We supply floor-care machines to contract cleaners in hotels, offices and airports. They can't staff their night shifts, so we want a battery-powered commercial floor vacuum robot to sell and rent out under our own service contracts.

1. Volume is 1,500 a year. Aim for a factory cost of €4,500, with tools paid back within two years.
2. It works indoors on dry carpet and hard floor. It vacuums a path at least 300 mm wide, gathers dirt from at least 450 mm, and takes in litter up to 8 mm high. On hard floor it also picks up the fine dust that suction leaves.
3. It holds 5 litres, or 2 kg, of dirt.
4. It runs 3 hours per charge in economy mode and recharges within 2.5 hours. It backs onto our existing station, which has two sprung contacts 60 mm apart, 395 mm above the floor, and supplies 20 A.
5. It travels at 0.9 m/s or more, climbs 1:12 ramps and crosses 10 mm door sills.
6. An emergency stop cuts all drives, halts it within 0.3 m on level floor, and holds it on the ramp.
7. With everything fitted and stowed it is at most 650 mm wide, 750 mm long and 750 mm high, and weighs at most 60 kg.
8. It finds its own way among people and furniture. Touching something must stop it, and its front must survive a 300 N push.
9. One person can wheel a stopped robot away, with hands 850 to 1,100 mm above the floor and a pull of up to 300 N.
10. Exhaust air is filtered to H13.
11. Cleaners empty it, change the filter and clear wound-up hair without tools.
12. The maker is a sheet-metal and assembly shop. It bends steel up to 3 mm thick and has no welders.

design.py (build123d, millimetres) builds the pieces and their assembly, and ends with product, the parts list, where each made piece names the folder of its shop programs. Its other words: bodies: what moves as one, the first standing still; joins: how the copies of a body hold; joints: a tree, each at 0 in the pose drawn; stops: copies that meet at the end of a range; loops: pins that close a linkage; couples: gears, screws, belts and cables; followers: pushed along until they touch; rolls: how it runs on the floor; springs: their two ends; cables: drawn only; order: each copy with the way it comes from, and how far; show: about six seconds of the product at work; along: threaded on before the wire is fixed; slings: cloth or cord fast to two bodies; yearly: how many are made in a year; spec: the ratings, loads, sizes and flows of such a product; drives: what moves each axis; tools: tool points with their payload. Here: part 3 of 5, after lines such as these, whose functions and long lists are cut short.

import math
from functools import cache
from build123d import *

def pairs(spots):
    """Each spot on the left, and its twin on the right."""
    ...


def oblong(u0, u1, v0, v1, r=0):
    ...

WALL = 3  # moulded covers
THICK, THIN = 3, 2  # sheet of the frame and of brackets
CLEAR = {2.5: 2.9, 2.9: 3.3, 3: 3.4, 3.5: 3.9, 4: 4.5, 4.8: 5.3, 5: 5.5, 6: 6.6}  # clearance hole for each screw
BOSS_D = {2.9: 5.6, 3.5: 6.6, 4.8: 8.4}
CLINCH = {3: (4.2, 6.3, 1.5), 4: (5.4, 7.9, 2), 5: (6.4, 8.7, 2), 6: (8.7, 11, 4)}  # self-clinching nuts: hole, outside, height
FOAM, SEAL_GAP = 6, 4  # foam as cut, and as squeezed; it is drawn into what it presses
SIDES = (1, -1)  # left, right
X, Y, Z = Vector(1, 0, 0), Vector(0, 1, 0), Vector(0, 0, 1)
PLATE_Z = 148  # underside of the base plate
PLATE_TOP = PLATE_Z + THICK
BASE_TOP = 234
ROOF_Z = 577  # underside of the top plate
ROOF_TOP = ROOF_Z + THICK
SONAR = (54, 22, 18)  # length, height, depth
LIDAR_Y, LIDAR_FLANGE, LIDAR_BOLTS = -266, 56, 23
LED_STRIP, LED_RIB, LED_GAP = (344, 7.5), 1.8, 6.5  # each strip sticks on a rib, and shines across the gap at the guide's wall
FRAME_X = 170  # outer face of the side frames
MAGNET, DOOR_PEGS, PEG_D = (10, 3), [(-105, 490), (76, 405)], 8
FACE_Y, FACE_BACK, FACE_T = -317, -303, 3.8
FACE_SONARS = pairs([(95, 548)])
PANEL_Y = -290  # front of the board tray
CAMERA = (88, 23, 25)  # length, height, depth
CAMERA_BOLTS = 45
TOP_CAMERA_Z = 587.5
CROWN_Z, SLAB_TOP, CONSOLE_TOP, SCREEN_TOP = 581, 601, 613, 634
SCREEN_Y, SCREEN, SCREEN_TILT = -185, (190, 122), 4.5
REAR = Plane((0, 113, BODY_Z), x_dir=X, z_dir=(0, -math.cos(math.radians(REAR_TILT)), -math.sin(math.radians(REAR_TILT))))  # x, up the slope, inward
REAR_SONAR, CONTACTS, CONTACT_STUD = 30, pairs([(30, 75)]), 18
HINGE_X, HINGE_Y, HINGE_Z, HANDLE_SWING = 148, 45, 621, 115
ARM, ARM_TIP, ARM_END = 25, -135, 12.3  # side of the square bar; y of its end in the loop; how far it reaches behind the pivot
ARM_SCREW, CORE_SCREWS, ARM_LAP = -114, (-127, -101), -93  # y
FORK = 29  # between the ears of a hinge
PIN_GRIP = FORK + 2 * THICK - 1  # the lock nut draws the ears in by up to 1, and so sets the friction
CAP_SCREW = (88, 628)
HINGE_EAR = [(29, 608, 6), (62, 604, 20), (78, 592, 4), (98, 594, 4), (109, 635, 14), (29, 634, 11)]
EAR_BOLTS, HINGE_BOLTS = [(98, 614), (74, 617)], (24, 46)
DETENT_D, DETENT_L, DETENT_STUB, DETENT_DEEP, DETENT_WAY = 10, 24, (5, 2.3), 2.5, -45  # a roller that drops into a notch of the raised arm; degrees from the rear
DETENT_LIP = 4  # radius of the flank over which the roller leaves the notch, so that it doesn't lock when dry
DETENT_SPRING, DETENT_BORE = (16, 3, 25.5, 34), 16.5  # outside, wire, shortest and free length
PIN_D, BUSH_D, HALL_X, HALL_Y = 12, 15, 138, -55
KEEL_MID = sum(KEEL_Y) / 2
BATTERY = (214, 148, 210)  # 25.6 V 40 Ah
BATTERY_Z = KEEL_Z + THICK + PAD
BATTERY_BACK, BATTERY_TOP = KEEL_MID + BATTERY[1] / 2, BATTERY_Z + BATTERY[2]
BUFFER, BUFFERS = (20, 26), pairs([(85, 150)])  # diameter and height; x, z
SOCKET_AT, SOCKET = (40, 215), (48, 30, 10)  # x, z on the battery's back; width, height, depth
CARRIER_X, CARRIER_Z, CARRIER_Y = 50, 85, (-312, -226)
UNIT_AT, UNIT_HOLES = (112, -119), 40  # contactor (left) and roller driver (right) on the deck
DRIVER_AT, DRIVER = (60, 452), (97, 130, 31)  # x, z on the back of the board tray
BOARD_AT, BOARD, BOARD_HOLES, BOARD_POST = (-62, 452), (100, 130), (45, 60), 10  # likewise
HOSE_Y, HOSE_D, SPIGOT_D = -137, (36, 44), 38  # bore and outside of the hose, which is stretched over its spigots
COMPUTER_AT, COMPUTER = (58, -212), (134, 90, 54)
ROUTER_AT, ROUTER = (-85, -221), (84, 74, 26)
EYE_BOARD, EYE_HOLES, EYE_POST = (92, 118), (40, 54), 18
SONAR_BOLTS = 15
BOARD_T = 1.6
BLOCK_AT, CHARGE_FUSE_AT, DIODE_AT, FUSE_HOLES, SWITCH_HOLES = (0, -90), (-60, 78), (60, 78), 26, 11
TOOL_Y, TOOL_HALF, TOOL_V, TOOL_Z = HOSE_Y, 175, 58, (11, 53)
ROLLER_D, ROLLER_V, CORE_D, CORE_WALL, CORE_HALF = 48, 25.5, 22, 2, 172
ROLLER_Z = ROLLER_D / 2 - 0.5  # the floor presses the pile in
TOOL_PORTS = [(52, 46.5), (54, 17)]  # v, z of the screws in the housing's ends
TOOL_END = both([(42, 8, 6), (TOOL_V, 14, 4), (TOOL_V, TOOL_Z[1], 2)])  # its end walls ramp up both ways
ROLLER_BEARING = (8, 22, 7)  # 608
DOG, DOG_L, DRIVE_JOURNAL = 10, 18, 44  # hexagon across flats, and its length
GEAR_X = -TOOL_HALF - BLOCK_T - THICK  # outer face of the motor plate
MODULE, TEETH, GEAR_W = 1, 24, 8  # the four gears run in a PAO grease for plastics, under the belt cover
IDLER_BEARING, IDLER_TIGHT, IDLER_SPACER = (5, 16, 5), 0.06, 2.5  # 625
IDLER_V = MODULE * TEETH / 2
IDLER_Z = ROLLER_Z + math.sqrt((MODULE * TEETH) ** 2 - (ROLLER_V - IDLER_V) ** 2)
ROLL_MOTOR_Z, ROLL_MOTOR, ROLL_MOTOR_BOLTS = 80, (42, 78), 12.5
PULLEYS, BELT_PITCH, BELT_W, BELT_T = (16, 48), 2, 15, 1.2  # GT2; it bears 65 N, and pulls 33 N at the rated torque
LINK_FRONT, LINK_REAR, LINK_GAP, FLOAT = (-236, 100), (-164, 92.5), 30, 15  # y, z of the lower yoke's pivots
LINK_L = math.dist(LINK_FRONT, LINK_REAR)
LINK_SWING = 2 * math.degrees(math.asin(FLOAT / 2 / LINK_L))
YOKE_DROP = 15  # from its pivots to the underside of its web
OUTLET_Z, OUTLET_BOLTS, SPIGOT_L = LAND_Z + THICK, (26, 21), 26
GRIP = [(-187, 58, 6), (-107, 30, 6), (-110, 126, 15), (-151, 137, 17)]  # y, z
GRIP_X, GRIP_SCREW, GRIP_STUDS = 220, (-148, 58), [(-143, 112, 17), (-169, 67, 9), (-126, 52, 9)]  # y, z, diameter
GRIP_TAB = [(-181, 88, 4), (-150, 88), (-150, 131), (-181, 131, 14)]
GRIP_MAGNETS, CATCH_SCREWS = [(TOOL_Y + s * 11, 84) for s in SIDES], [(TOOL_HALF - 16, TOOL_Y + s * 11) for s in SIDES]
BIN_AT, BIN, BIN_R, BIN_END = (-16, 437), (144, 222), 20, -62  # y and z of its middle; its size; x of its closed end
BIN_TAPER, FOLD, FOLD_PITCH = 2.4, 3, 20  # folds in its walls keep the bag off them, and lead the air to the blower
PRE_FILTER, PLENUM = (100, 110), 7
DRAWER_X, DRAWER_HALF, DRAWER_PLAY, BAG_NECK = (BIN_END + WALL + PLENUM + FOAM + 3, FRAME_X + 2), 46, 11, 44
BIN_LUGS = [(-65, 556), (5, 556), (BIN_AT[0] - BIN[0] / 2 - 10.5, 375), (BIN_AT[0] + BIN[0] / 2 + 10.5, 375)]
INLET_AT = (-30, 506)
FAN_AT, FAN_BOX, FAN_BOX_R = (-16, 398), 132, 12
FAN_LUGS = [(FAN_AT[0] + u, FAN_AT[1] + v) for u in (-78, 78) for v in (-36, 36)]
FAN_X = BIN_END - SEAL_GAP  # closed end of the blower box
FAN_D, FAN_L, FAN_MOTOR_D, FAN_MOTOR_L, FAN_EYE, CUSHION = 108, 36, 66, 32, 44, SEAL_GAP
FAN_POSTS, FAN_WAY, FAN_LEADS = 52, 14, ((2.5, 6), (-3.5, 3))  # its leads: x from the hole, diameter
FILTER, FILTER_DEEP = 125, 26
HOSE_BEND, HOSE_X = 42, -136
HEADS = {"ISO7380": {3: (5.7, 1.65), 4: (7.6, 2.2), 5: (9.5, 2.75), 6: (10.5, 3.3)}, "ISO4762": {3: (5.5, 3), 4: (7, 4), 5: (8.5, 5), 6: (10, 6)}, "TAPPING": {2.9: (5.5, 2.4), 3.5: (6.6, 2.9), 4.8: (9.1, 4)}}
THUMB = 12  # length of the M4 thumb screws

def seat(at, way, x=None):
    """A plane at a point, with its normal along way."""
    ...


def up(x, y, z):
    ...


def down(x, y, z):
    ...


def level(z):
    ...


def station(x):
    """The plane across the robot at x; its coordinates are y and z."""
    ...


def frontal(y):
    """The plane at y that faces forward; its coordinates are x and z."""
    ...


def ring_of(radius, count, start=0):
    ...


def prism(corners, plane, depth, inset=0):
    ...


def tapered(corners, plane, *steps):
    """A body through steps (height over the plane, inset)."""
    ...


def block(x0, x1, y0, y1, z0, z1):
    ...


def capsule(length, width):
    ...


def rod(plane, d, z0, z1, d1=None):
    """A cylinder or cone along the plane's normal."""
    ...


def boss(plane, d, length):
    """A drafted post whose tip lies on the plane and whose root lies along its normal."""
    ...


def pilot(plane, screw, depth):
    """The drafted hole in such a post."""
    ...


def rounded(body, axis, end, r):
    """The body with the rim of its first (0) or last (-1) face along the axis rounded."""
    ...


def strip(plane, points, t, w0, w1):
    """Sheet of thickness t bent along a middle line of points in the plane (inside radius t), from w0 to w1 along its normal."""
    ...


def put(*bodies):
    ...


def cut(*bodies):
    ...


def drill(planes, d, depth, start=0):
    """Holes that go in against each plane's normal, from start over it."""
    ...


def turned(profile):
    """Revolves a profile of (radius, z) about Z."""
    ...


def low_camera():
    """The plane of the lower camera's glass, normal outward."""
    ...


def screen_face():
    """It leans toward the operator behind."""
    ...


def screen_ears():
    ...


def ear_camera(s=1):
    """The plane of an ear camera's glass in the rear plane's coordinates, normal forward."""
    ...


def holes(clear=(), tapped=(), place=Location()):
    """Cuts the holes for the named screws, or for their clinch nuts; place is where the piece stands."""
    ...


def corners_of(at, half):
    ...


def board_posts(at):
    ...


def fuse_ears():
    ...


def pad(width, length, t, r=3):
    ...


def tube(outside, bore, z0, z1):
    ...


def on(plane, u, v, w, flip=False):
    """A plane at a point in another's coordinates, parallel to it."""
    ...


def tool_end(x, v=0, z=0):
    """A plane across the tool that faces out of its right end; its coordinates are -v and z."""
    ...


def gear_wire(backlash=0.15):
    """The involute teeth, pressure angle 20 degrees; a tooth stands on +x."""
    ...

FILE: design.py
def make_roller_gear():
    with BuildPart() as part:
        add(Solid.extrude(Face(gear_wire()), Z * GEAR_W).moved(Pos(0, 0, 0.5)))
        cut(*[turned([(6.1, a), (8.9, a), (9, b), (6, b)]) for a, b in ((2.3, 0.4), (GEAR_W - 1.3, GEAR_W + 0.6))])
        put(rod(Plane.XY, 12, -THICK, GEAR_W + 1))
        cut(rod(Plane.XY, ROLLER_BEARING[0] + 0.7, -THICK, 1, ROLLER_BEARING[0] + 0.3), rod(Plane.XY, ROLLER_BEARING[0] + 0.06, 0, GEAR_W + 1) - block(-5, 5, 3.03, 5, 0, GEAR_W + 2))
    return part.part


def make_idler_gear(stock=0):
    """Runs on a ball bearing, which is pressed in up to a shoulder."""
    bore, outside, wide = IDLER_BEARING
    r, lip, top = (outside - IDLER_TIGHT) / 2 - stock, outside / 2 - 1.3, GEAR_W + 0.5
    with BuildPart() as part:
        add(Solid.extrude(Face(gear_wire()), Z * GEAR_W).moved(Pos(0, 0, 0.5)))
        cut(turned([(0, 0), (lip, 0), (lip + 0.1, IDLER_SPACER + stock), (r, IDLER_SPACER + stock), (r + stock / 4, top - 1), (outside / 2 + 0.3, top), (0, top)]))
    return part.part


def pitch_radius(teeth):
    return teeth * BELT_PITCH / 2 / math.pi

def pulley(teeth, bore, hub, screw):
    """GT2 pulley: flange, toothed rim and flange from z = 0, on a hub of this length below; screw: z of its set screw."""
    r, top = pitch_radius(teeth) - 0.25, BELT_W + 3
    with BuildPart() as part:
        add(turned([(bore / 2, 0), (r + 2, 0), (r + 2, 1), (r, 1), (r, top - 1), (r + 2, top - 1), (r + 2, top), (bore / 2, top)]))
        if hub:
            put(tube(2 * r + 3.3, bore, -hub, 0))
        cut(*[rod(up(x, y, 0), 1.1, 1, top - 1) for x, y in ring_of(r - 0.2, teeth)])
        drill([seat((0, 0, screw), Y)], 3, 0, r + 2)
    return part.part


def make_motor_pulley():
    return pulley(PULLEYS[0], 5, 6, -3)


def make_roller_pulley():
    return pulley(PULLEYS[1], ROLLER_BEARING[0], 0, 4)


def make_shaft_collar():
    with BuildPart() as part:
        add(tube(18, ROLLER_BEARING[0], 0, 8))
        drill([seat((0, 9, 4), Y)], 3, 9, 1)
    return part.part


def make_belt():
    """Round the motor's pulley at the origin and the rear roller's. Its teeth are left off"""
    far = Vector(-ROLLER_V, ROLLER_Z - ROLL_MOTOR_Z)
    small, large = (pitch_radius(t) - 0.25 for t in PULLEYS)
    way = far.normalized()
    lean = (large - small) / far.length
    a, b = (-way * lean + Z.cross(way) * s * math.sqrt(1 - lean ** 2) for s in SIDES)
    loop = lambda t: Wire([Edge.make_three_point_arc(a * (small + t), -way * (small + t), b * (small + t)), Edge.make_line(b * (small + t), far + b * (large + t)),
                           Edge.make_three_point_arc(far + b * (large + t), far + way * (large + t), far + a * (large + t)), Edge.make_line(far + a * (large + t), a * (small + t))])
    with BuildPart() as part:
        extrude(Face(loop(BELT_T), [loop(0)]), amount=BELT_W, dir=Z)
    return part.part


def make_roller_motor():
    d, length = ROLL_MOTOR
    with BuildPart() as part:
        add(turned([(2.55, 1.5), (7, 1.5), (7, 0), (d / 2, 0), (d / 2, 12 - length), (d / 2 - 2, 12 - length), (d / 2 - 2, -length), (0, -length), (0, -20), (2.55, -20)]))
        drill([up(x, y, 0) for x, y in corners_of((0, 0), (ROLL_MOTOR_BOLTS, ROLL_MOTOR_BOLTS))], 3, 6)
    return part.part


def make_roller_motor_shaft():
    with BuildPart() as part:
        add(rod(Plane.XY, 5, -19.9, 24))
        cut(block(-3, 3, 2, 3, 6, 24))
    return part.part


def make_roller_core():
    return tube(CORE_D, CORE_D - 2 * CORE_WALL, -CORE_HALF, CORE_HALF)


def make_roller_plug():
    """Its flange keeps hair from the bearing; z = 0 is the end of the core."""
    r = CORE_D / 2 - CORE_WALL
    with BuildPart() as part:
        add(turned([(0, 2.5), (17, 2.5), (17, 0), (r - 0.02, 0), (r - 0.16, -13.5), (r - 0.7, -14), (0, -14)]))
        cut(tapered(ring_of((DOG + 0.2) / math.sqrt(3), 6), Plane.XY, (-15, 0), (3, -0.17)))
    return part.part


def make_fibre_sleeve():
    return tube(ROLLER_D, CORE_D + 0.04, 1 - CORE_HALF, CORE_HALF - 1)


def make_bristle_sleeve():
    with BuildPart() as part:
        add(tube(CORE_D + 6, CORE_D + 0.04, 1 - CORE_HALF, CORE_HALF - 1))
        ways = [(z, math.radians(90 * row + 0.5 * abs(z))) for row in range(4) for z in range(-161, 162, 14)]  # four rows, each a V
        put(*[rod(seat((0, 0, z), (math.cos(a), math.sin(a), 0.0)), 5, CORE_D / 2 + 1.5, ROLLER_D / 2 - 0.3, 7) for z, a in ways])
    return part.part


def grip_cores():
    """Hollow out the grip's studs and screw post from behind, and form the magnets' pockets."""
    reach, (d, t) = GRIP_X - TOOL_HALF, MAGNET
    behind = lambda y, z: seat((TOOL_HALF, y, z), X)
    studs = [rod(behind(y, z), size - 3, -1, reach - 3.5, size - 3.9) for y, z, size in GRIP_STUDS]
    return [*studs, rod(behind(*GRIP_SCREW), 4, -1, reach - 15, 3.2), *[rod(behind(y, z), d + 0.1, -1, t) for y, z in GRIP_MAGNETS]]


def make_end_piece():
    """It sits on two dowels and is pulled off its magnets by hand."""
    d, outside, wide = ROLLER_BEARING
    face, reach = station(TOOL_HALF), GRIP_X - TOOL_HALF
    bearings = [seat((TOOL_HALF, TOOL_Y + s * ROLLER_V, ROLLER_Z), X) for s in SIDES]
    post = seat((GRIP_X - 2.5, *GRIP_SCREW), -X)
    with BuildPart() as part:
        add(prism([(TOOL_Y + v, z, r) for v, z, r in TOOL_END], face, WALL))
        put(prism(GRIP_TAB, face, WALL), tapered(GRIP, face, (0, -0.8), (reach - 1, 0), (reach, 0.7)))
        cut(tapered(GRIP, face, (WALL, 2.8), (reach + 1, 2)))
        put(*[rod(p, outside + 6, 1, wide + 3.5, outside + 5.4) for p in bearings], boss(post, BOSS_D[2.9], reach - 4))
        put(*[rod(seat((TOOL_HALF, y, z), X), size + 2.8, 1, reach - 2.5, size + 1.6) + rod(seat((GRIP_X, y, z), X), size, -2.5, -0.8) for y, z, size in GRIP_STUDS])  # they carry and clock the end plate
        put(*[rod(seat((TOOL_HALF, y, z), X), MAGNET[0] + 5, 1, MAGNET[1] + 2.5, MAGNET[0] + 4.6) for y, z in GRIP_MAGNETS])
        cut(*[rod(p, outside + 0.15, 0, wide) + rod(p, outside - 5, wide, wide + 1) for p in bearings], pilot(post, 2.9, 11), *grip_cores())
        drill([seat((TOOL_HALF + WALL, TOOL_Y + v, z), X) for v, z in pairs(TOOL_PORTS[:1])], 4.3, WALL)
    return part.part


def make_end_plate():
    with BuildPart() as part:
        add(prism(GRIP, Plane.XY, 1.5, 2.5))
        for y, z, d in (*GRIP_STUDS, (*GRIP_SCREW, 2.9)):
            drill([up(y, z, 1.5)], d + 0.4, 1.5)
    return part.part


def link_pivots(at):
    """Seats of the shoulder screws at one end of the two yokes."""
    return [seat((s * CARRIER_X, at[0], at[1] + k * LINK_GAP), X * s) for k in (0, 1) for s in SIDES]


def yoke_place(k, lift=0):
    """The lower (0) or upper yoke; its origin is on the front pivot, and its rear pivot lies along -y."""
    return Pos(0, LINK_FRONT[0], LINK_FRONT[1] + k * LINK_GAP) * Rot(lift - LINK_SWING / 2, 0, 0) * Rot(0, 0, 180)


def make_yoke():
    x = CARRIER_X + 0.5
    with BuildPart() as part:
        add(strip(frontal(0), [(-x - THICK / 2, 0), (-x - THICK / 2, THICK / 2 - YOKE_DROP), (x + THICK / 2, THICK / 2 - YOKE_DROP), (x + THICK / 2, 0)], THICK, 18, LINK_L - 18))
        put(*[prism(oblong(-LINK_L - 8, 8, -8, 8, 7), station(at), THICK) for at in (x, -x - THICK)])
        cut(*[rod(seat((0, y, 0), X), 6.2, -60, 60) for y in (0, -LINK_L)])
    return part.part


def make_tool_hanger():
    x, top = CARRIER_X - THICK / 2, PLATE_Z - FLOAT
    with BuildPart() as part:
        add(strip(frontal(0), [(-x, top), (-x, OUTLET_Z - THICK / 2), (x, OUTLET_Z - THICK / 2), (x, top)], THICK, -TOOL_Y - 30, -LINK_REAR[0] + 9))
        drill([up(0, TOOL_Y, OUTLET_Z)], SPIGOT_D - 4, THICK)
        drill(link_pivots(LINK_REAR), 5, THICK)
        holes(["Outlet screw"])
    return part.part


def spigot(plane, length):
    """A hose tail along the plane's normal."""
    return rod(plane, SPIGOT_D, 0, length, SPIGOT_D - 0.8)


def make_tool_outlet():
    with BuildPart() as part:
        with BuildSketch():
            RectangleRounded(2 * OUTLET_BOLTS[0] + 12, 2 * OUTLET_BOLTS[1] + 12, 6)
            with GridLocations(2 * OUTLET_BOLTS[0], 2 * OUTLET_BOLTS[1], 2, 2):
                Circle(CLEAR[4] / 2, mode=Mode.SUBTRACT)
        extrude(amount=WALL)
        put(spigot(level(WALL), SPIGOT_L))
        cut(rod(Plane.XY, SPIGOT_D - 4, 0, WALL + SPIGOT_L, SPIGOT_D - 4.8))
    return part.part


# ---------------------------------------------------------------- suction
def make_hose():
    y, z = INLET_AT
    way = [(0, HOSE_Y, OUTLET_Z + WALL + 3), (0, HOSE_Y, 335), (HOSE_X, HOSE_Y, 425), (HOSE_X, HOSE_Y, z), (HOSE_X, y, z), (BIN_END - 3, y, z)]
    with BuildPart() as part:
        with BuildLine():
            FilletPolyline(*way, radius=HOSE_BEND)
        with BuildSketch(up(*way[0])):
            Circle(HOSE_D[1] / 2)
            Circle(HOSE_D[0] / 2, mode=Mode.SUBTRACT)
        sweep()
    return part.part


def lid_screws(s):
    """Seats of the thumb screws of the bin's lid (left) and of the filter frame (right)."""
    at, half = (BIN_AT, BIN[0] / 2) if s > 0 else (FAN_AT, FAN_BOX / 2)
    return [seat((s * (FRAME_X + WALL + SEAL_GAP + THICK), at[0] + k * (half + 12), at[1]), X * s) for k in SIDES]


def centred(at, w, h, r):
    return oblong(at[0] - w / 2, at[0] + w / 2, at[1] - h / 2, at[1] + h / 2, r)


def bin_section():
    """Four walls, each with a row of folds."""
    w, h = (v / 2 for v in BIN)
    corners = []
    for out, along, reach, half in (((0, -1), (1, 0), h, w), ((1, 0), (0, 1), w, h), ((0, 1), (-1, 0), h, w), ((-1, 0), (0, -1), w, h)):
        count = int((half - BIN_R - 2 * FOLD) // FOLD_PITCH)
        wall = [(k * FOLD_PITCH + u, reach - deep, 0) for k in range(-count, count + 1) for u, deep in ((-FOLD, 0), (0, FOLD), (FOLD, 0))]
        corners += [(*[c + u * a + v * o for c, a, o in zip(BIN_AT, along, out)], r) for u, v, r in (*wall, (half, reach, BIN_R))]
    return corners


@cache
def bin_body(inset):
    return tapered(bin_section(), station(0), (BIN_END + inset, inset + BIN_TAPER), (FRAME_X + WALL + inset, inset))


def bin_floor(x):
    """z of the folds on which the drawer lies; they fall toward the mouth."""
    share = (FRAME_X + 2 * WALL - x) / (FRAME_X + WALL - BIN_END)
    return BIN_AT[1] - BIN[1] / 2 + FOLD + (WALL + BIN_TAPER * share) * math.sqrt(2)


def drawer_bed():
    x0, x1 = DRAWER_X
    return seat(((x0 + x1) / 2, BIN_AT[0], bin_floor((x0 + x1) / 2)), (bin_floor(x0) - bin_floor(x1), 0, x1 - x0))


def mouth_flange(at, w, h, r, lugs, plane):
    """The rim of a box, with the lugs that are screwed to the side frame."""
    tabs = [centred((y, z - 3), 14, 19, 5) if z - at[1] > h / 2 else centred((y - math.copysign(4.5, y - at[0]), z), 21, 14, 5) for y, z in lugs]
    return [prism(centred(at, w, h, r), plane, WALL, -6), *[prism(tab, plane, WALL) for tab in tabs]]


def make_bin():
    end = seat((BIN_END, *INLET_AT), -X)
    with BuildPart() as part:
        add(bin_body(0))
        put(*mouth_flange(BIN_AT, *BIN, BIN_R, BIN_LUGS, station(FRAME_X)))
        cut(bin_body(WALL))
        put(spigot(end, SPIGOT_L), spigot(seat((BIN_END + WALL, *INLET_AT), X), SPIGOT_L))
        cut(rod(end, SPIGOT_D - 5, -WALL / 2, SPIGOT_L, SPIGOT_D - 4.4), rod(end, SPIGOT_D - 4.4, -WALL - SPIGOT_L, -WALL / 2, SPIGOT_D - 5))
        with BuildSketch(seat((BIN_END, *FAN_AT), X)):  # grille to the blower
            Circle(FAN_EYE / 2)
            with GridLocations(11, 0, 3, 1):
                Rectangle(2.5, FAN_EYE + 2, mode=Mode.SUBTRACT)
        extrude(amount=WALL, mode=Mode.SUBTRACT)
        floor, rim = station(BIN_END + WALL), centred(FAN_AT, *PRE_FILTER, 6)  # a frame and ribs for the motor's filter
        put(tapered(rim, floor, (-1, -1.8), (PLENUM + FOAM, -1.6)) - tapered(rim, floor, (-1, 0.3), (PLENUM + FOAM, 0.1)))
        put(*[tapered(oblong(FAN_EYE / 2 + 3, PRE_FILTER[0] / 2 - 2, -0.8, 0.8), Plane(seat((BIN_END + WALL, *FAN_AT), X).location * Rot(0, 0, a)), (-1, -0.1), (PLENUM, 0)) for a in range(0, 360, 45)])
        holes(["Duct screw"])
    return part.part


def make_bin_gasket():
    with BuildPart() as part:
        with BuildSketch():
            RectangleRounded(BIN[0] + 12, BIN[1] + 2, BIN_R + 4)
            RectangleRounded(BIN[0] - 6, BIN[1] - 10, BIN_R - 3, mode=Mode.SUBTRACT)
        extrude(amount=FOAM)
    return part.part


def lid_sketch(width, height, r, half):
    """A flat lid with two ears; it stands on two standoffs when its seal is squeezed."""
    with BuildSketch() as sketch:
        RectangleRounded(width, height, r)
        RectangleRounded(2 * half + 16, 26, 7)
        fillet([v for v in sketch.vertices() if abs(abs(v.X) - width / 2) + abs(abs(v.Y) - 13) < 0.01], 2)
        with Locations(*pairs([(half, 0)])):
            Circle(CLEAR[4] / 2, mode=Mode.SUBTRACT)
    return sketch.sketch


def make_bin_lid():
    with BuildPart() as part:
        extrude(lid_sketch(BIN[0] + 12, BIN[1] + 4, BIN_R + 5, BIN[0] / 2 + 12), amount=THICK)
    return part.part


def make_pre_filter():
    return pad(*PRE_FILTER, FOAM, 6)


def make_bag_drawer():
    """The bag's collar is hung in its slot outside the robot; pushing it home sets the collar on the spigot."""
    (x0, x1), (y, z), floor = DRAWER_X, INLET_AT, bin_floor(DRAWER_X[1])
    inner, outer, top, slot = x0 + THIN / 2, x1 - THIN / 2, z + 14, BAG_NECK / 2 + 0.2
    with BuildPart() as part:
        add(strip(frontal(0), [(inner, top), *[(x, bin_floor(x) + THIN / 2) for x in (inner, outer)], (outer, floor + 42)], THIN, -BIN_AT[0] - DRAWER_HALF, -BIN_AT[0] + DRAWER_HALF))
        put(prism(centred((BIN_AT[0], top - 30), BIN[0] - 2 * DRAWER_PLAY, 60, 6), station(x0), THIN))  # its wings run along the walls
        cut(prism(oblong(y - slot, y + slot, z - slot, top + 2 * slot, slot - 0.1), station(x0), THIN), prism(centred((BIN_AT[0], floor + 26), 60, 18, 8), station(x1 - THIN), THIN))
        with BuildSketch(station(x0)):
            with Locations(FAN_AT):
                with GridLocations(20, 0, 4, 1):
                    SlotOverall(PRE_FILTER[1] - 10, 13, rotation=90)
        extrude(amount=THIN, mode=Mode.SUBTRACT)
        with BuildSketch(drawer_bed()):
            with GridLocations(20, 0, 9, 1):
                SlotOverall(2 * DRAWER_HALF - 20, 13, rotation=90)
        extrude(amount=2 * THIN, both=True, mode=Mode.SUBTRACT)
    return part.part


def make_dust_bag():
    shape, (x0, x1) = centred(BIN_AT, *BIN, BIN_R + 10), DRAWER_X
    collar, neck, lip = seat((x0, *INLET_AT), X), BAG_NECK / 2, SPIGOT_D / 2 - 0.75
    lying = lambda grown: prism([*[(x, bin_floor(x) + THIN, 8) for x in (x0 + THIN, x1 - THIN)], (x1 - THIN, ROOF_Z), (x0 + THIN, ROOF_Z)], frontal(200), 400, grown)
    with BuildPart() as part:
        add(tapered(shape, station(0), (x0 + THIN + 0.2, DRAWER_PLAY), (x1 - THIN - 0.2, DRAWER_PLAY - BIN_TAPER)) & lying(0))
        cut(tapered(shape, station(0), (x0 + THIN + 1, DRAWER_PLAY + 0.8), (x1 - THIN - 1, DRAWER_PLAY - BIN_TAPER + 0.8)) & lying(0.8))
        put(collar.location * turned([(lip, -1.7), (neck + 3, -1.7), (neck + 3, -0.2), (neck, -0.2), (neck, THIN + 0.2), (neck + 1, THIN + 0.2), (neck + 1, THIN + 3), (lip, THIN + 3)]))
        cut(rod(collar, 2 * lip, -2, THIN + 4))
    return part.part


def fan_box_body(inset):
    return rounded(tapered(centred(FAN_AT, FAN_BOX, FAN_BOX, FAN_BOX_R), station(0), (FAN_X - inset, inset + 1.3), (-FRAME_X - WALL - inset, inset)), Axis.X, -1, 5 - inset)


def fan_axis(depth):
    """A plane on the blower's axis at this depth behind the box's floor; it faces the filter."""
    return Plane((FAN_X - WALL - depth, *FAN_AT), x_dir=-Y, z_dir=-X)


def fan_posts():
    return [on(fan_axis(2 * CUSHION + FAN_L), u, v, 0, True) for u, v in corners_of((0, 0), (FAN_POSTS, FAN_POSTS))]


def fan_post_cores():
    return [rod(p, 3.6, 15, 2 * CUSHION + FAN_L + WALL + 1, 4.6) for p in fan_posts()]


def fan_cable_way():
    return seat((-135, FAN_AT[0] - FAN_BOX / 2 + 0.4, FAN_AT[1]), -Y)


def make_fan_box(drilled=True):
    with BuildPart() as part:
        add(fan_box_body(0))
        put(*mouth_flange(FAN_AT, FAN_BOX, FAN_BOX, FAN_BOX_R, FAN_LUGS, station(-FRAME_X - WALL)))
        cut(fan_box_body(WALL))
        put(*[boss(p, BOSS_D[3.5], 2 * CUSHION + FAN_L + 1) for p in fan_posts()])
        cut(*[pilot(p, 3.5, 13) for p in fan_posts()], *fan_post_cores(), rod(fan_axis(0), FAN_EYE, -WALL, 0))
        if drilled:
            drill([fan_cable_way()], FAN_WAY, 6, 1)
        holes(["Duct screw"])
    return part.part


def make_fan_grommet():
    """Seals the two leads, so that no air passes the filter by."""
    r, squeeze = FAN_WAY / 2, 0.5
    with BuildPart() as part:
        add(turned([(0, 1.5), (r + 1, 1.5), (r + 1.5, 1), (r + 1.5, 0), (r + squeeze, 0), (r + squeeze, 0.8 - WALL), (r - 0.3, -WALL), (0, -WALL)]))
        cut(*[rod(up(u, 0, 0), d, -WALL, 1.5) for u, d in FAN_LEADS])
    return part.part


def make_fan_gasket():
    return tube(80, FAN_EYE + 2, 0, FOAM)


def make_cushion():
    """The front one is self-adhesive on both faces."""
    return tube(FAN_D - 8, FAN_MOTOR_D, 0, FOAM)


def make_blower():
    r, m, back = FAN_D / 2, FAN_MOTOR_D / 2, FAN_L + FAN_MOTOR_L
    with BuildPart() as part:
        add(turned([(18, 0), (r - 3, 0), (r, 3), (r, FAN_L), (m, FAN_L), (m, back), (0, back), (0, back - 6), (4.05, back - 6), (4.05, FAN_L - 12), (r - 10, FAN_L - 12), (r - 10, FAN_L - 2), (r - 1.2, FAN_L - 2), (r - 1.2, 3.5), (r - 3.5, 1.2), (18, 1.2)]))
        cut(*[rod(seat((0, 0, FAN_L - 7), (x, y, 0.0)), 8, r - 3, r + 1) for x, y in ring_of(1, 12, 15)])  # outlets
    return part.part


def make_impeller():
    r = FAN_D / 2 - 8
    with BuildPart() as part:
        add(turned([(0, 9), (6, 9), (8, 17), (r, 17), (r, 18), (4, 18), (4, FAN_L + FAN_MOTOR_L - 6.1), (0, FAN_L + FAN_MOTOR_L - 6.1)]))
        put(turned([(17, 2), (18, 2), (r, 9), (r, 10), (17, 3)]))
        put(*[prism([(18.5, -0.4), (r - 1, 3.6), (r - 1, 4.4), (18.5, 0.4)], Plane.XY.rotated((0, 0, a)), 18) & turned([(17, 2.5), (r + 1, 9.7), (r + 1, 17.5), (17, 17.5)]) for a in range(0, 360, 40)])
    return part.part


def make_fan_retainer():
    with BuildPart() as part:
        with BuildSketch():
            RectangleRounded(2 * FAN_POSTS + 13, 2 * FAN_POSTS + 13, 7)
            Circle(FAN_MOTOR_D / 2 + 0.5, mode=Mode.SUBTRACT)
            with GridLocations(2 * FAN_POSTS, 2 * FAN_POSTS, 2, 2):
                Circle(CLEAR[3.5] / 2, mode=Mode.SUBTRACT)
            with PolarLocations(FAN_POSTS + 8, 4):
                RectangleRounded(24, 78, 6, mode=Mode.SUBTRACT)
        extrude(amount=THIN)
    return part.part


def make_filter():
    with BuildPart() as part:
        with BuildSketch():
            RectangleRounded(FILTER, FILTER, 9)
        extrude(amount=-FILTER_DEEP)
        with BuildSketch(level(SEAL_GAP)):  # its rim is a foam seal
            RectangleRounded(FAN_BOX + 6, FAN_BOX + 6, FAN_BOX_R)
        extrude(amount=-FOAM)
        pleats = [prism([(u - 3.5, 4.1), (u + 3.5, 4.1), (u, 8 - FILTER_DEEP)], frontal(FILTER / 2 - 6), FILTER - 12) for u in range(-48, 49, 8)]
        cut(*pleats)
    return part.part


def make_filter_frame():
    with BuildPart() as part:
        extrude(lid_sketch(FAN_BOX + 10, FAN_BOX + 10, FAN_BOX_R + 2, FAN_BOX / 2 + 12), amount=THICK)
        with BuildSketch():
            with GridLocations(40, 40, 3, 3):
                RectangleRounded(34, 34, 3)
        extrude(amount=THICK, mode=Mode.SUBTRACT)
    return part.part


# ---------------------------------------------------------------- hinges
def detent(reach=0):
    """A plane across the detent's bore in the hinge block, at this distance from the pivot."""
    way = math.radians(DETENT_WAY)
    return seat((0, HINGE_Y, HINGE_Z), (0, math.cos(way), math.sin(way))).offset(reach)


def detent_reach():
    """From the pivot to the roller's axis, while it rides on the arm's round end."""
    return (ARM + DETENT_D) / 2 + (ARM_END - ARM / 2) * math.cos(math.radians(DETENT_WAY))


def detent_floor():
    return detent_reach() + DETENT_D / 2 + DETENT_SPRING[2]


def arm_notch():
    """y and z of the roller's axis on the raised arm, from the pivot."""
    return ring_of(detent_reach() - DETENT_DEEP, 1, DETENT_WAY + HANDLE_SWING)[0]


def make_handle_arm():
    """Its pivot is the X axis."""
    r, length = ARM / 2, HINGE_Y - ARM_TIP
    with BuildPart() as part:
        add(prism([(-length, -r), (ARM_END, -r, r), (ARM_END, r, r), (-length, r)], station(-r), ARM))
        cut(rod(station(0), BUSH_D, -r, r), rod(seat((0, *arm_notch()), X), DETENT_D, -r, r), block(-r, r, -length, ARM_LAP - HINGE_Y, 0, r))
        fillet(part.edges().filter_by(Axis.X).filter_by_position(Axis.Y, arm_notch()[0], r).sort_by(Axis.Z)[-1], DETENT_LIP)
        drill([down(0, ARM_SCREW - HINGE_Y, -r)], 5, r)
        drill([down(0, y - HINGE_Y, -r) for y in CORE_SCREWS], 6, r)
        drill([down(0, HALL_Y - HINGE_Y, -r)], MAGNET[0] + 0.1, MAGNET[1])
    return part.part


def make_detent_roller():
    """Its stubs keep it between the friction washers."""
    r, half, (stub, long) = DETENT_D / 2, DETENT_L / 2, DETENT_STUB
    end = [(r, half - 0.4), (r - 0.4, half), (stub / 2, half), (stub / 2, half + long), (0, half + long)]
    return turned([*[(u, -z) for u, z in end[::-1]], *end])


def make_detent_spring():
    d, wire, fitted, free = DETENT_SPRING
    return tube(d, d - 2 * wire, 0, fitted)


def hinge_profile():
    """The block's floor carries the folded arm, and its slanted face stops the raised one."""
    swing, floor, top = math.radians(HANDLE_SWING), HINGE_Z - ARM / 2, 647
    at = lambda z: HINGE_Y + (ARM / 2 - (z - HINGE_Z) * math.cos(swing)) / math.sin(swing)
    return [(13, ROOF_TOP), (95, ROOF_TOP, 4), (111, 626, 28), (105, top, 7), (at(top), top, 1), (at(floor), floor, 9), (13, floor, 3)]


def make_hinge_block():
    with BuildPart() as part:
        add(prism(hinge_profile(), station(-FORK / 2), FORK))
        cut(*[rod(seat((0, y, z), X), 5, -FORK, FORK) for y, z in EAR_BOLTS], rod(seat((0, *CAP_SCREW), X), 4, -FORK, FORK))
        drill([down(0, y, ROOF_TOP) for y in HINGE_BOLTS], 6, 17)
        with BuildSketch(Plane(detent(detent_reach() - DETENT_D / 2).origin, x_dir=detent().z_dir, z_dir=X)):  # the roller's slot and the spring's bore
            SlotCenterToCenter(DETENT_D + 2, DETENT_D + 0.2)
        extrude(amount=FORK, both=True, mode=Mode.SUBTRACT)
        cut(rod(detent(), DETENT_BORE, 0, detent_floor()))
    return part.part


def make_hinge_ear():
    with BuildPart() as part:
        add(prism(HINGE_EAR, Plane.XY, THICK))
        with Locations(level(THICK)):
            with Locations((HINGE_Y, HINGE_Z)):
                Hole(PIN_D / 2 + 0.1)
            with Locations(*EAR_BOLTS):
                Hole(CLEAR[5] / 2)
            with Locations(CAP_SCREW):
                Hole(CLEAR[4] / 2)
    return part.part


def make_hinge_pin():
    r, grip = PIN_D / 2 - 0.03, PIN_GRIP
    return turned([(0, -3), (8.5, -3), (9, -2.5), (9, 0), (r, 0), (r, grip - 0.5), (r - 0.5, grip), (3.1, grip), (3.1, grip + 2), (4, grip + 2.9), (4, grip + 11.3), (3.3, grip + 12), (0, grip + 12)])


def make_hinge_bush():
    r, bore, half = BUSH_D / 2 + 0.02, PIN_D / 2 + 0.02, ARM / 2 - 0.2
    return turned([(bore, -half), (r - 0.4, -half), (r, 0.4 - half), (r, half - 0.4), (r - 0.4, half), (bore, half)])


def make_friction_washer():
    return tube(ARM - 2, PIN_D + 0.3, 0, (FORK - ARM) / 2)


def make_charge_contact():
    return turned([(0, -3), (13, -3), (14, -2), (14, 0), (2.5, 0), (2.5, CONTACT_STUD - 0.5), (2, CONTACT_STUD), (0, CONTACT_STUD)])


def make_contact_lug():
    """It is clamped between two nuts, so that the panel carries none of its contact force."""
    with BuildPart() as part:
        with BuildSketch():
            with Locations((0, -5)):
                SlotCenterToCenter(10, 9.5, rotation=90)
            Circle(2.65, mode=Mode.SUBTRACT)
        extrude(amount=1)
        put(rod(seat((0, -9, 2.8), -Y), 5.5, 0, 9))
    return part.part


# ---------------------------------------------------------------- bought units
def battery_socket():
    return seat((SOCKET_AT[0], BATTERY_BACK, SOCKET_AT[1]), Y)


def make_battery():
    l, w, h = BATTERY
    with BuildPart() as part:
        with BuildSketch(level(BATTERY_Z)):
            with Locations((0, KEEL_MID)):
                RectangleRounded(l, w, 8)
        extrude(amount=h)
        cut(prism(centred((0, 0), *SOCKET[:2], 4), battery_socket(), -SOCKET[2]), prism(centred((0, 160), 100, 26, 10), frontal(BATTERY_BACK), 14))  # socket and grip
    return part.part


def make_battery_plug():
    """Pulling it isolates the battery."""
    w, h, deep = SOCKET
    with BuildPart() as part:
        add(prism(centred((0, 0), w, h, 4), Plane.XY, -deep, -0.02))
        put(prism(centred((0, 0), w + 6, h + 14, 5), Plane.XY, 20))
    return part.part


def make_buffer():
    d, high = BUFFER
    with BuildPart() as part:
        add(turned([(0, 0), (d / 2, 0), (d / 2, high - 3), (d / 2 - 3, high), (0, high)]))
        drill([down(0, 0, 0)], 4, 8)
    return part.part


def eared_box(length, width, height, ears, t=2, screw=3):
    """A case on a foot plate, with a hole at each of ears."""
    reach = [max(abs(e[k]) + 5.5 for e in ears) for k in (0, 1)]
    with BuildPart() as part:
        with BuildSketch():
            RectangleRounded(max(length, 2 * reach[0]), max(width, 2 * reach[1]), 3)
            with Locations(*ears):
                Circle(CLEAR[screw] / 2, mode=Mode.SUBTRACT)
        extrude(amount=t)
        with BuildSketch():
            RectangleRounded(length, width, 3)
        extrude(amount=height)
    return part.part


def finned(case, length, width, height):
    with BuildPart() as part:
        add(case)
        cut(*[block(u - 2, u + 2, -width, width, height - 7, height) for u in range(8 - length // 2, length // 2 - 7, 8)])
    return part.part


def driver_ears():
    return corners_of((0, 0), (DRIVER[0] / 2 - 6, DRIVER[1] / 2 - 6))


def make_wheel_driver():
    w, l, h = DRIVER
    return finned(eared_box(w, l - 24, h, driver_ears()), w, l, h)


def make_roller_driver():
    return finned(eared_box(66, 52, 30, pairs([(UNIT_HOLES, 0)])), 66, 52, 30)


def make_contactor():
    return eared_box(56, 46, 42, pairs([(UNIT_HOLES, 0)]))


def make_power_block():
    with BuildPart() as part:
        add(eared_box(60, 26, 22, pairs([(36, 0)])))
        cut(*[block(u - 3, u + 3, v - 4, v + 4, 19, 22) for u in range(-22, 23, 11) for v in (-6, 6)])
    return part.part


def make_fuse():
    return eared_box(22, 40, 17, fuse_ears())


def make_charge_diode():
    return eared_box(22, 40, 12, fuse_ears())


def computer_ears():
    return corners_of((0, 0), (COMPUTER[0] / 2 + 6, 30))


def make_computer():
    return finned(eared_box(*COMPUTER, computer_ears(), 3), *COMPUTER)


def make_router():
    return eared_box(*ROUTER, pairs([(ROUTER[0] / 2 + 5, 0)]), 3)


def bare_board(size, spots):
    with BuildPart() as part:
        with BuildSketch():
            RectangleRounded(*size, 2)
            with Locations(*spots):
                Circle(1.6, mode=Mode.SUBTRACT)
        extrude(amount=BOARD_T)
    return part.part


def make_control_board():
    return bare_board(BOARD, board_posts((0, 0)))


def make_eye_board():
    return bare_board(EYE_BOARD, corners_of((0, 0), EYE_HOLES))


def make_bumper_switch():
    with BuildPart() as part:
        with BuildSketch():
            RectangleRounded(28, 16, 2)
            with Locations(*pairs([(SWITCH_HOLES, 0)])):
                Circle(1.6, mode=Mode.SUBTRACT)
        extrude(amount=9.2)
        cut(rod(seat((0, 0, 3), Y), 4.1, 1, 8))
    return part.part


def make_switch_plunger():
    """It is pressed in while the bumper is out."""
    with BuildPart() as part:
        add(rod(seat((0, 0, 3), Y), 4, 2, 11))
    return part.part


def make_cable_bush(hole, length):
    """Its flange lies on z = 0."""
    r = hole / 2
    return turned([(r - 1.5, 1.5), (r + 1, 1.5), (r + 1.5, 1), (r + 1.5, 0), (r * 1.03, 0), (r * 1.03, 0.4 - length), (r - 0.3, -length), (r - 1.5, -length)])


def make_lidar():
    """It stands on the cover, and slides out forward."""
    with BuildPart() as part:
        with BuildSketch():
            RectangleRounded(LIDAR_FLANGE, LIDAR_FLANGE, 5)
            with GridLocations(2 * LIDAR_BOLTS, 2 * LIDAR_BOLTS, 2, 2):
                Circle(CLEAR[3] / 2, mode=Mode.SUBTRACT)
        extrude(amount=3)
        add(turned([(0, 3), (25.5, 3), (24.5, 7), (21, 41), (18, 44), (0, 44)]))
    return part.part


def make_sonar():
    """Its face lies on z = 0."""
    l, h, deep = SONAR
    with BuildPart() as part:
        with BuildSketch():
            SlotOverall(l - 0.4, h - 0.4)
        extrude(amount=-deep)
        put(*[rod(up(s * (l - h) / 2, 0, 0), 16.5, 0, 2.2, 14) for s in SIDES])
        drill([down(s * SONAR_BOLTS, 0, -deep) for s in SIDES], 3, 9)
    return part.part


def make_camera(lenses=((-31, 11), (-11, 13), (17, 11), (32, 8))):
    """Its glass lies on z = 0; lenses: two imagers, projector and colour camera."""
    l, h, deep = CAMERA
    with BuildPart() as part:
        with BuildSketch():
            SlotOverall(l, h)
        extrude(amount=-deep)
        cut(*[rod(up(u, 0, 0), d - 3, -1.5, 0, d) for u, d in lenses] or [prism(capsule(l - 10, h - 10), Plane.XY, -0.4)])
        drill([down(s * CAMERA_BOLTS / 2, 0, -deep) for s in SIDES], 3, 6)
    return part.part


def make_screen():
    w, h = SCREEN
    with BuildPart() as part:
        with BuildSketch(level(SCREEN_TOP - 22)):
            with Locations((0, SCREEN_Y)):
                RectangleRounded(w, h, 5)
        extrude(amount=30)
        split(bisect_by=screen_face().offset(-0.5), keep=Keep.BOTTOM)
        with BuildSketch(*screen_ears()):
            RectangleRounded(12, 20, 3)
            Circle(CLEAR[2.9] / 2, mode=Mode.SUBTRACT)
        extrude(amount=-2)
    return part.part


def make_speaker():
    with BuildPart() as part:
        add(turned([(0, 0), (23, 0), (23, 10), (26, 22), (26, 24), (23, 24), (8, 17), (0, 19)]))
        drill([down(s * 18, 0, 0) for s in SIDES], 3, 7)
    return part.part


def make_stop_body():
    return turned([(0, -42), (10.5, -42), (10.5, -16), (11, -16), (11, 0), (24, 0), (24, 1), (14.5, 1), (14.5, 17), (0, 17)])


def make_stop_mushroom():
    with BuildPart() as part:
        with BuildSketch(Plane.XZ):
            with BuildLine():
                Polyline((0, 35), (0, 17), (16, 17), (19.5, 27), (22, 29), (22, 31))
                ThreePointArc((22, 31), (11, 34), (0, 35))
            make_face()
        revolve(axis=Axis.Z)
    return part.part


def make_key_switch():
    return turned([(0, -34), (9, -34), (9, -14), (9.5, -14), (9.5, 0), (12.5, 0), (11, 4), (0, 4)])


def make_key():
    with BuildPart() as part:
        add(prism([(-3, 4), (3, 4), (3, 10), (10, 14, 2), (10, 29, 4), (-10, 29, 4), (-10, 14, 2), (-3, 10)], frontal(2), 4))
        ring = seat((-13, 0, 24), (0.15, 0.0, 1))
        put(Solid.make_torus(8.5, 0.7, ring))
        put(prism([(-17, 23, 2), (-25, 34, 4), (-40, 23, 4), (-33, 11, 2), (-36, 3), (-31, 1), (-27, 9, 1)], frontal(2), 3))  # the spare hangs on the ring
    return part.part


def make_hall_switch():
    with BuildPart() as part:
        add(block(-5, 5, -6, 6, 0, 17))
        put(block(-5, 5, -16, 0, 0, 3))
        drill([up(0, -11, 3)], CLEAR[3], 3)
    return part.part

def make_led_strip():
    with BuildPart() as part:
        Box(*LED_STRIP, 0.6, align=(Align.CENTER, Align.CENTER, Align.MIN))
        put(*[block(u - 2.5, u + 2.5, -2.5, 2.5, 0.6, 2) for u in range(-165, 166, 10)])
    return part.part


# ---------------------------------------------------------------- standard parts
def screw_size(standard):
    d, length = standard.split()[1].lstrip("M").split("x")
    return float(d) if "." in d else int(d), float(length)


def hexagon(across, z0, z1):
    return prism(ring_of(across / math.sqrt(3), 6), level(z0), z1 - z0)


@cache
def make_screw(standard):
    kind, (d, length) = standard.split()[0], screw_size(standard)
    r, tip = d / 2, (0.8 * d, 0.1 * d) if kind == "TAPPING" else (0.12 * d, 0.38 * d)
    shank = [(0, -length), (tip[1], -length), (r, tip[0] - length), (r, 0)]
    head, high = HEADS[kind][d] if kind in HEADS else (0, 0)
    crown = {"ISO4026": [], "ISO4762": [(head / 2, 0), (head / 2, high * 0.9), (head * 0.45, high)]}.get(kind, [(head / 2, 0), (head / 2, high * 0.2), (head * 0.42, high * 0.6), (head * 0.27, high)])
    with BuildPart() as part:
        add(turned([*shank, *crown, (0, high)]))
        cut(hexagon(0.6 * d if high else 0.5 * d, high * 0.3 if high else -1.5, high))
    return part.part


def make_shoulder_screw(shoulder, thread=9.5):
    """Shoulder 6, thread M5, head 10 x 4.5; z = 0 is the end of the shoulder."""
    with BuildPart() as part:
        add(turned([(0, -thread), (2, -thread), (2.5, 0.5 - thread), (2.5, 0), (3, 0), (3, shoulder), (5, shoulder), (5, shoulder + 4.5), (0, shoulder + 4.5)]))
        cut(hexagon(3, shoulder + 2, shoulder + 4.5))
    return part.part


def make_thumb_screw():
    return turned([(0, -THUMB), (1.5, -THUMB), (2, 0.5 - THUMB), (2, 0), (6, 0), (6, 5), (5.5, 5.5), (0, 5.5)])


def make_nut(d, across, high):
    with BuildPart() as part:
        add(hexagon(across, 0, high))
        cut(rod(Plane.XY, d, 0, high))
    return part.part


def make_lock_nut(d):
    across, high, whole = {5: (8, 4.7, 6.2), 8: (13, 6.8, 9.2)}[d]
    with BuildPart() as part:
        add(make_nut(d, across, high))
        add(turned([(d / 2, high), (across * 0.47, high), (across * 0.4, whole), (d / 2, whole)]))
    return part.part


def make_clinch_nut(d):
    hole, outside, high = CLINCH[d]
    return turned([(d / 2, -0.9), (hole / 2, -0.9), (hole / 2, 0), (outside / 2, 0), (outside / 2, high), (d / 2, high)])


def make_pillar():
    high = BASE_TOP - WALL - PLATE_TOP
    with BuildPart() as part:
        add(hexagon(5.5, 0, high))
        put(rod(Plane.XY, 3, -6, 0))
        drill([up(0, 0, high)], 3, 7)
    return part.part


def make_pin(d, length):
    return turned([(0, 0), (d / 2 - 0.2, 0), (d / 2, 0.2), (d / 2, length - 0.2), (d / 2 - 0.2, length), (0, length)])


def make_stud(d, length=12):
    """Self-clinching; z = 0 is the far face of the sheet."""
    return turned([(0, 0), (d / 2, 0), (d / 2, length - 0.12 * d), (0.38 * d, length), (0, length)])


def make_ring(bearing, outer):
    bore, outside, wide = bearing
    between = bore + 0.32 * (outside - bore)
    return tube(outside, between + 0.1, 0, wide) if outer else tube(between, bore, 0, wide)


# ---------------------------------------------------------------- where things stand
def gear_train():
    """Rear roller, two idlers, front roller: each gear's plane on the motor plate, turned into mesh."""
    centres, turn, planes = [(ROLLER_V, ROLLER_Z), (IDLER_V, IDLER_Z), (-IDLER_V, IDLER_Z), (-ROLLER_V, ROLLER_Z)], 0, []
    for k, (v, z) in enumerate(centres):
        if k:
            line = math.degrees(math.atan2(z - centres[k - 1][1], centres[k - 1][0] - v))
            turn = (2 * line + 180 - turn + 180 / TEETH) % (360 / TEETH)
        planes.append(Plane(tool_end(GEAR_X, v, z).location * Rot(0, 0, turn)))
    return planes


def rollers():
    return gear_train()[::3]


def at_x(plane, x, flip=False):
    """A plane across the tool, moved along its axis to x."""
    return on(plane, 0, 0, plane.origin.X - x, flip)


def hinge_sides(out):
    """Planes on both sides of both hinges, out from the fork's gap, normals away from it; left hinge first."""
    return [seat((s * HINGE_X + k * s * (FORK / 2 + out), 0, 0), X * k * s) for s in SIDES for k in SIDES]


def moved_to(plane, y, z):
    return seat((plane.origin.X, y, z), plane.z_dir)


def rear(x, v, w, outward=True):
    return on(REAR, x, v, w, outward)


def ear_cameras():
    return [Plane(REAR.location * ear_camera(s).location) for s in SIDES]


def cameras():
    return [seat((0, PANEL_Y - CAMERA[2], TOP_CAMERA_Z), -Y), low_camera(), *ear_cameras()]


def face_sonars():
    return [seat((x, FACE_Y + 2, z), -Y) for x, z in FACE_SONARS]


def behind(planes, half, depth):
    """Two screw seats behind each plane."""
    return [on(p, s * half, 0, -depth, True) for p in planes for s in SIDES]


def radial(plane, r, w):
    """The seat of a set screw that stands along a plane's y."""
    return seat(plane.from_local_coords((0, r, w)), plane.y_dir)
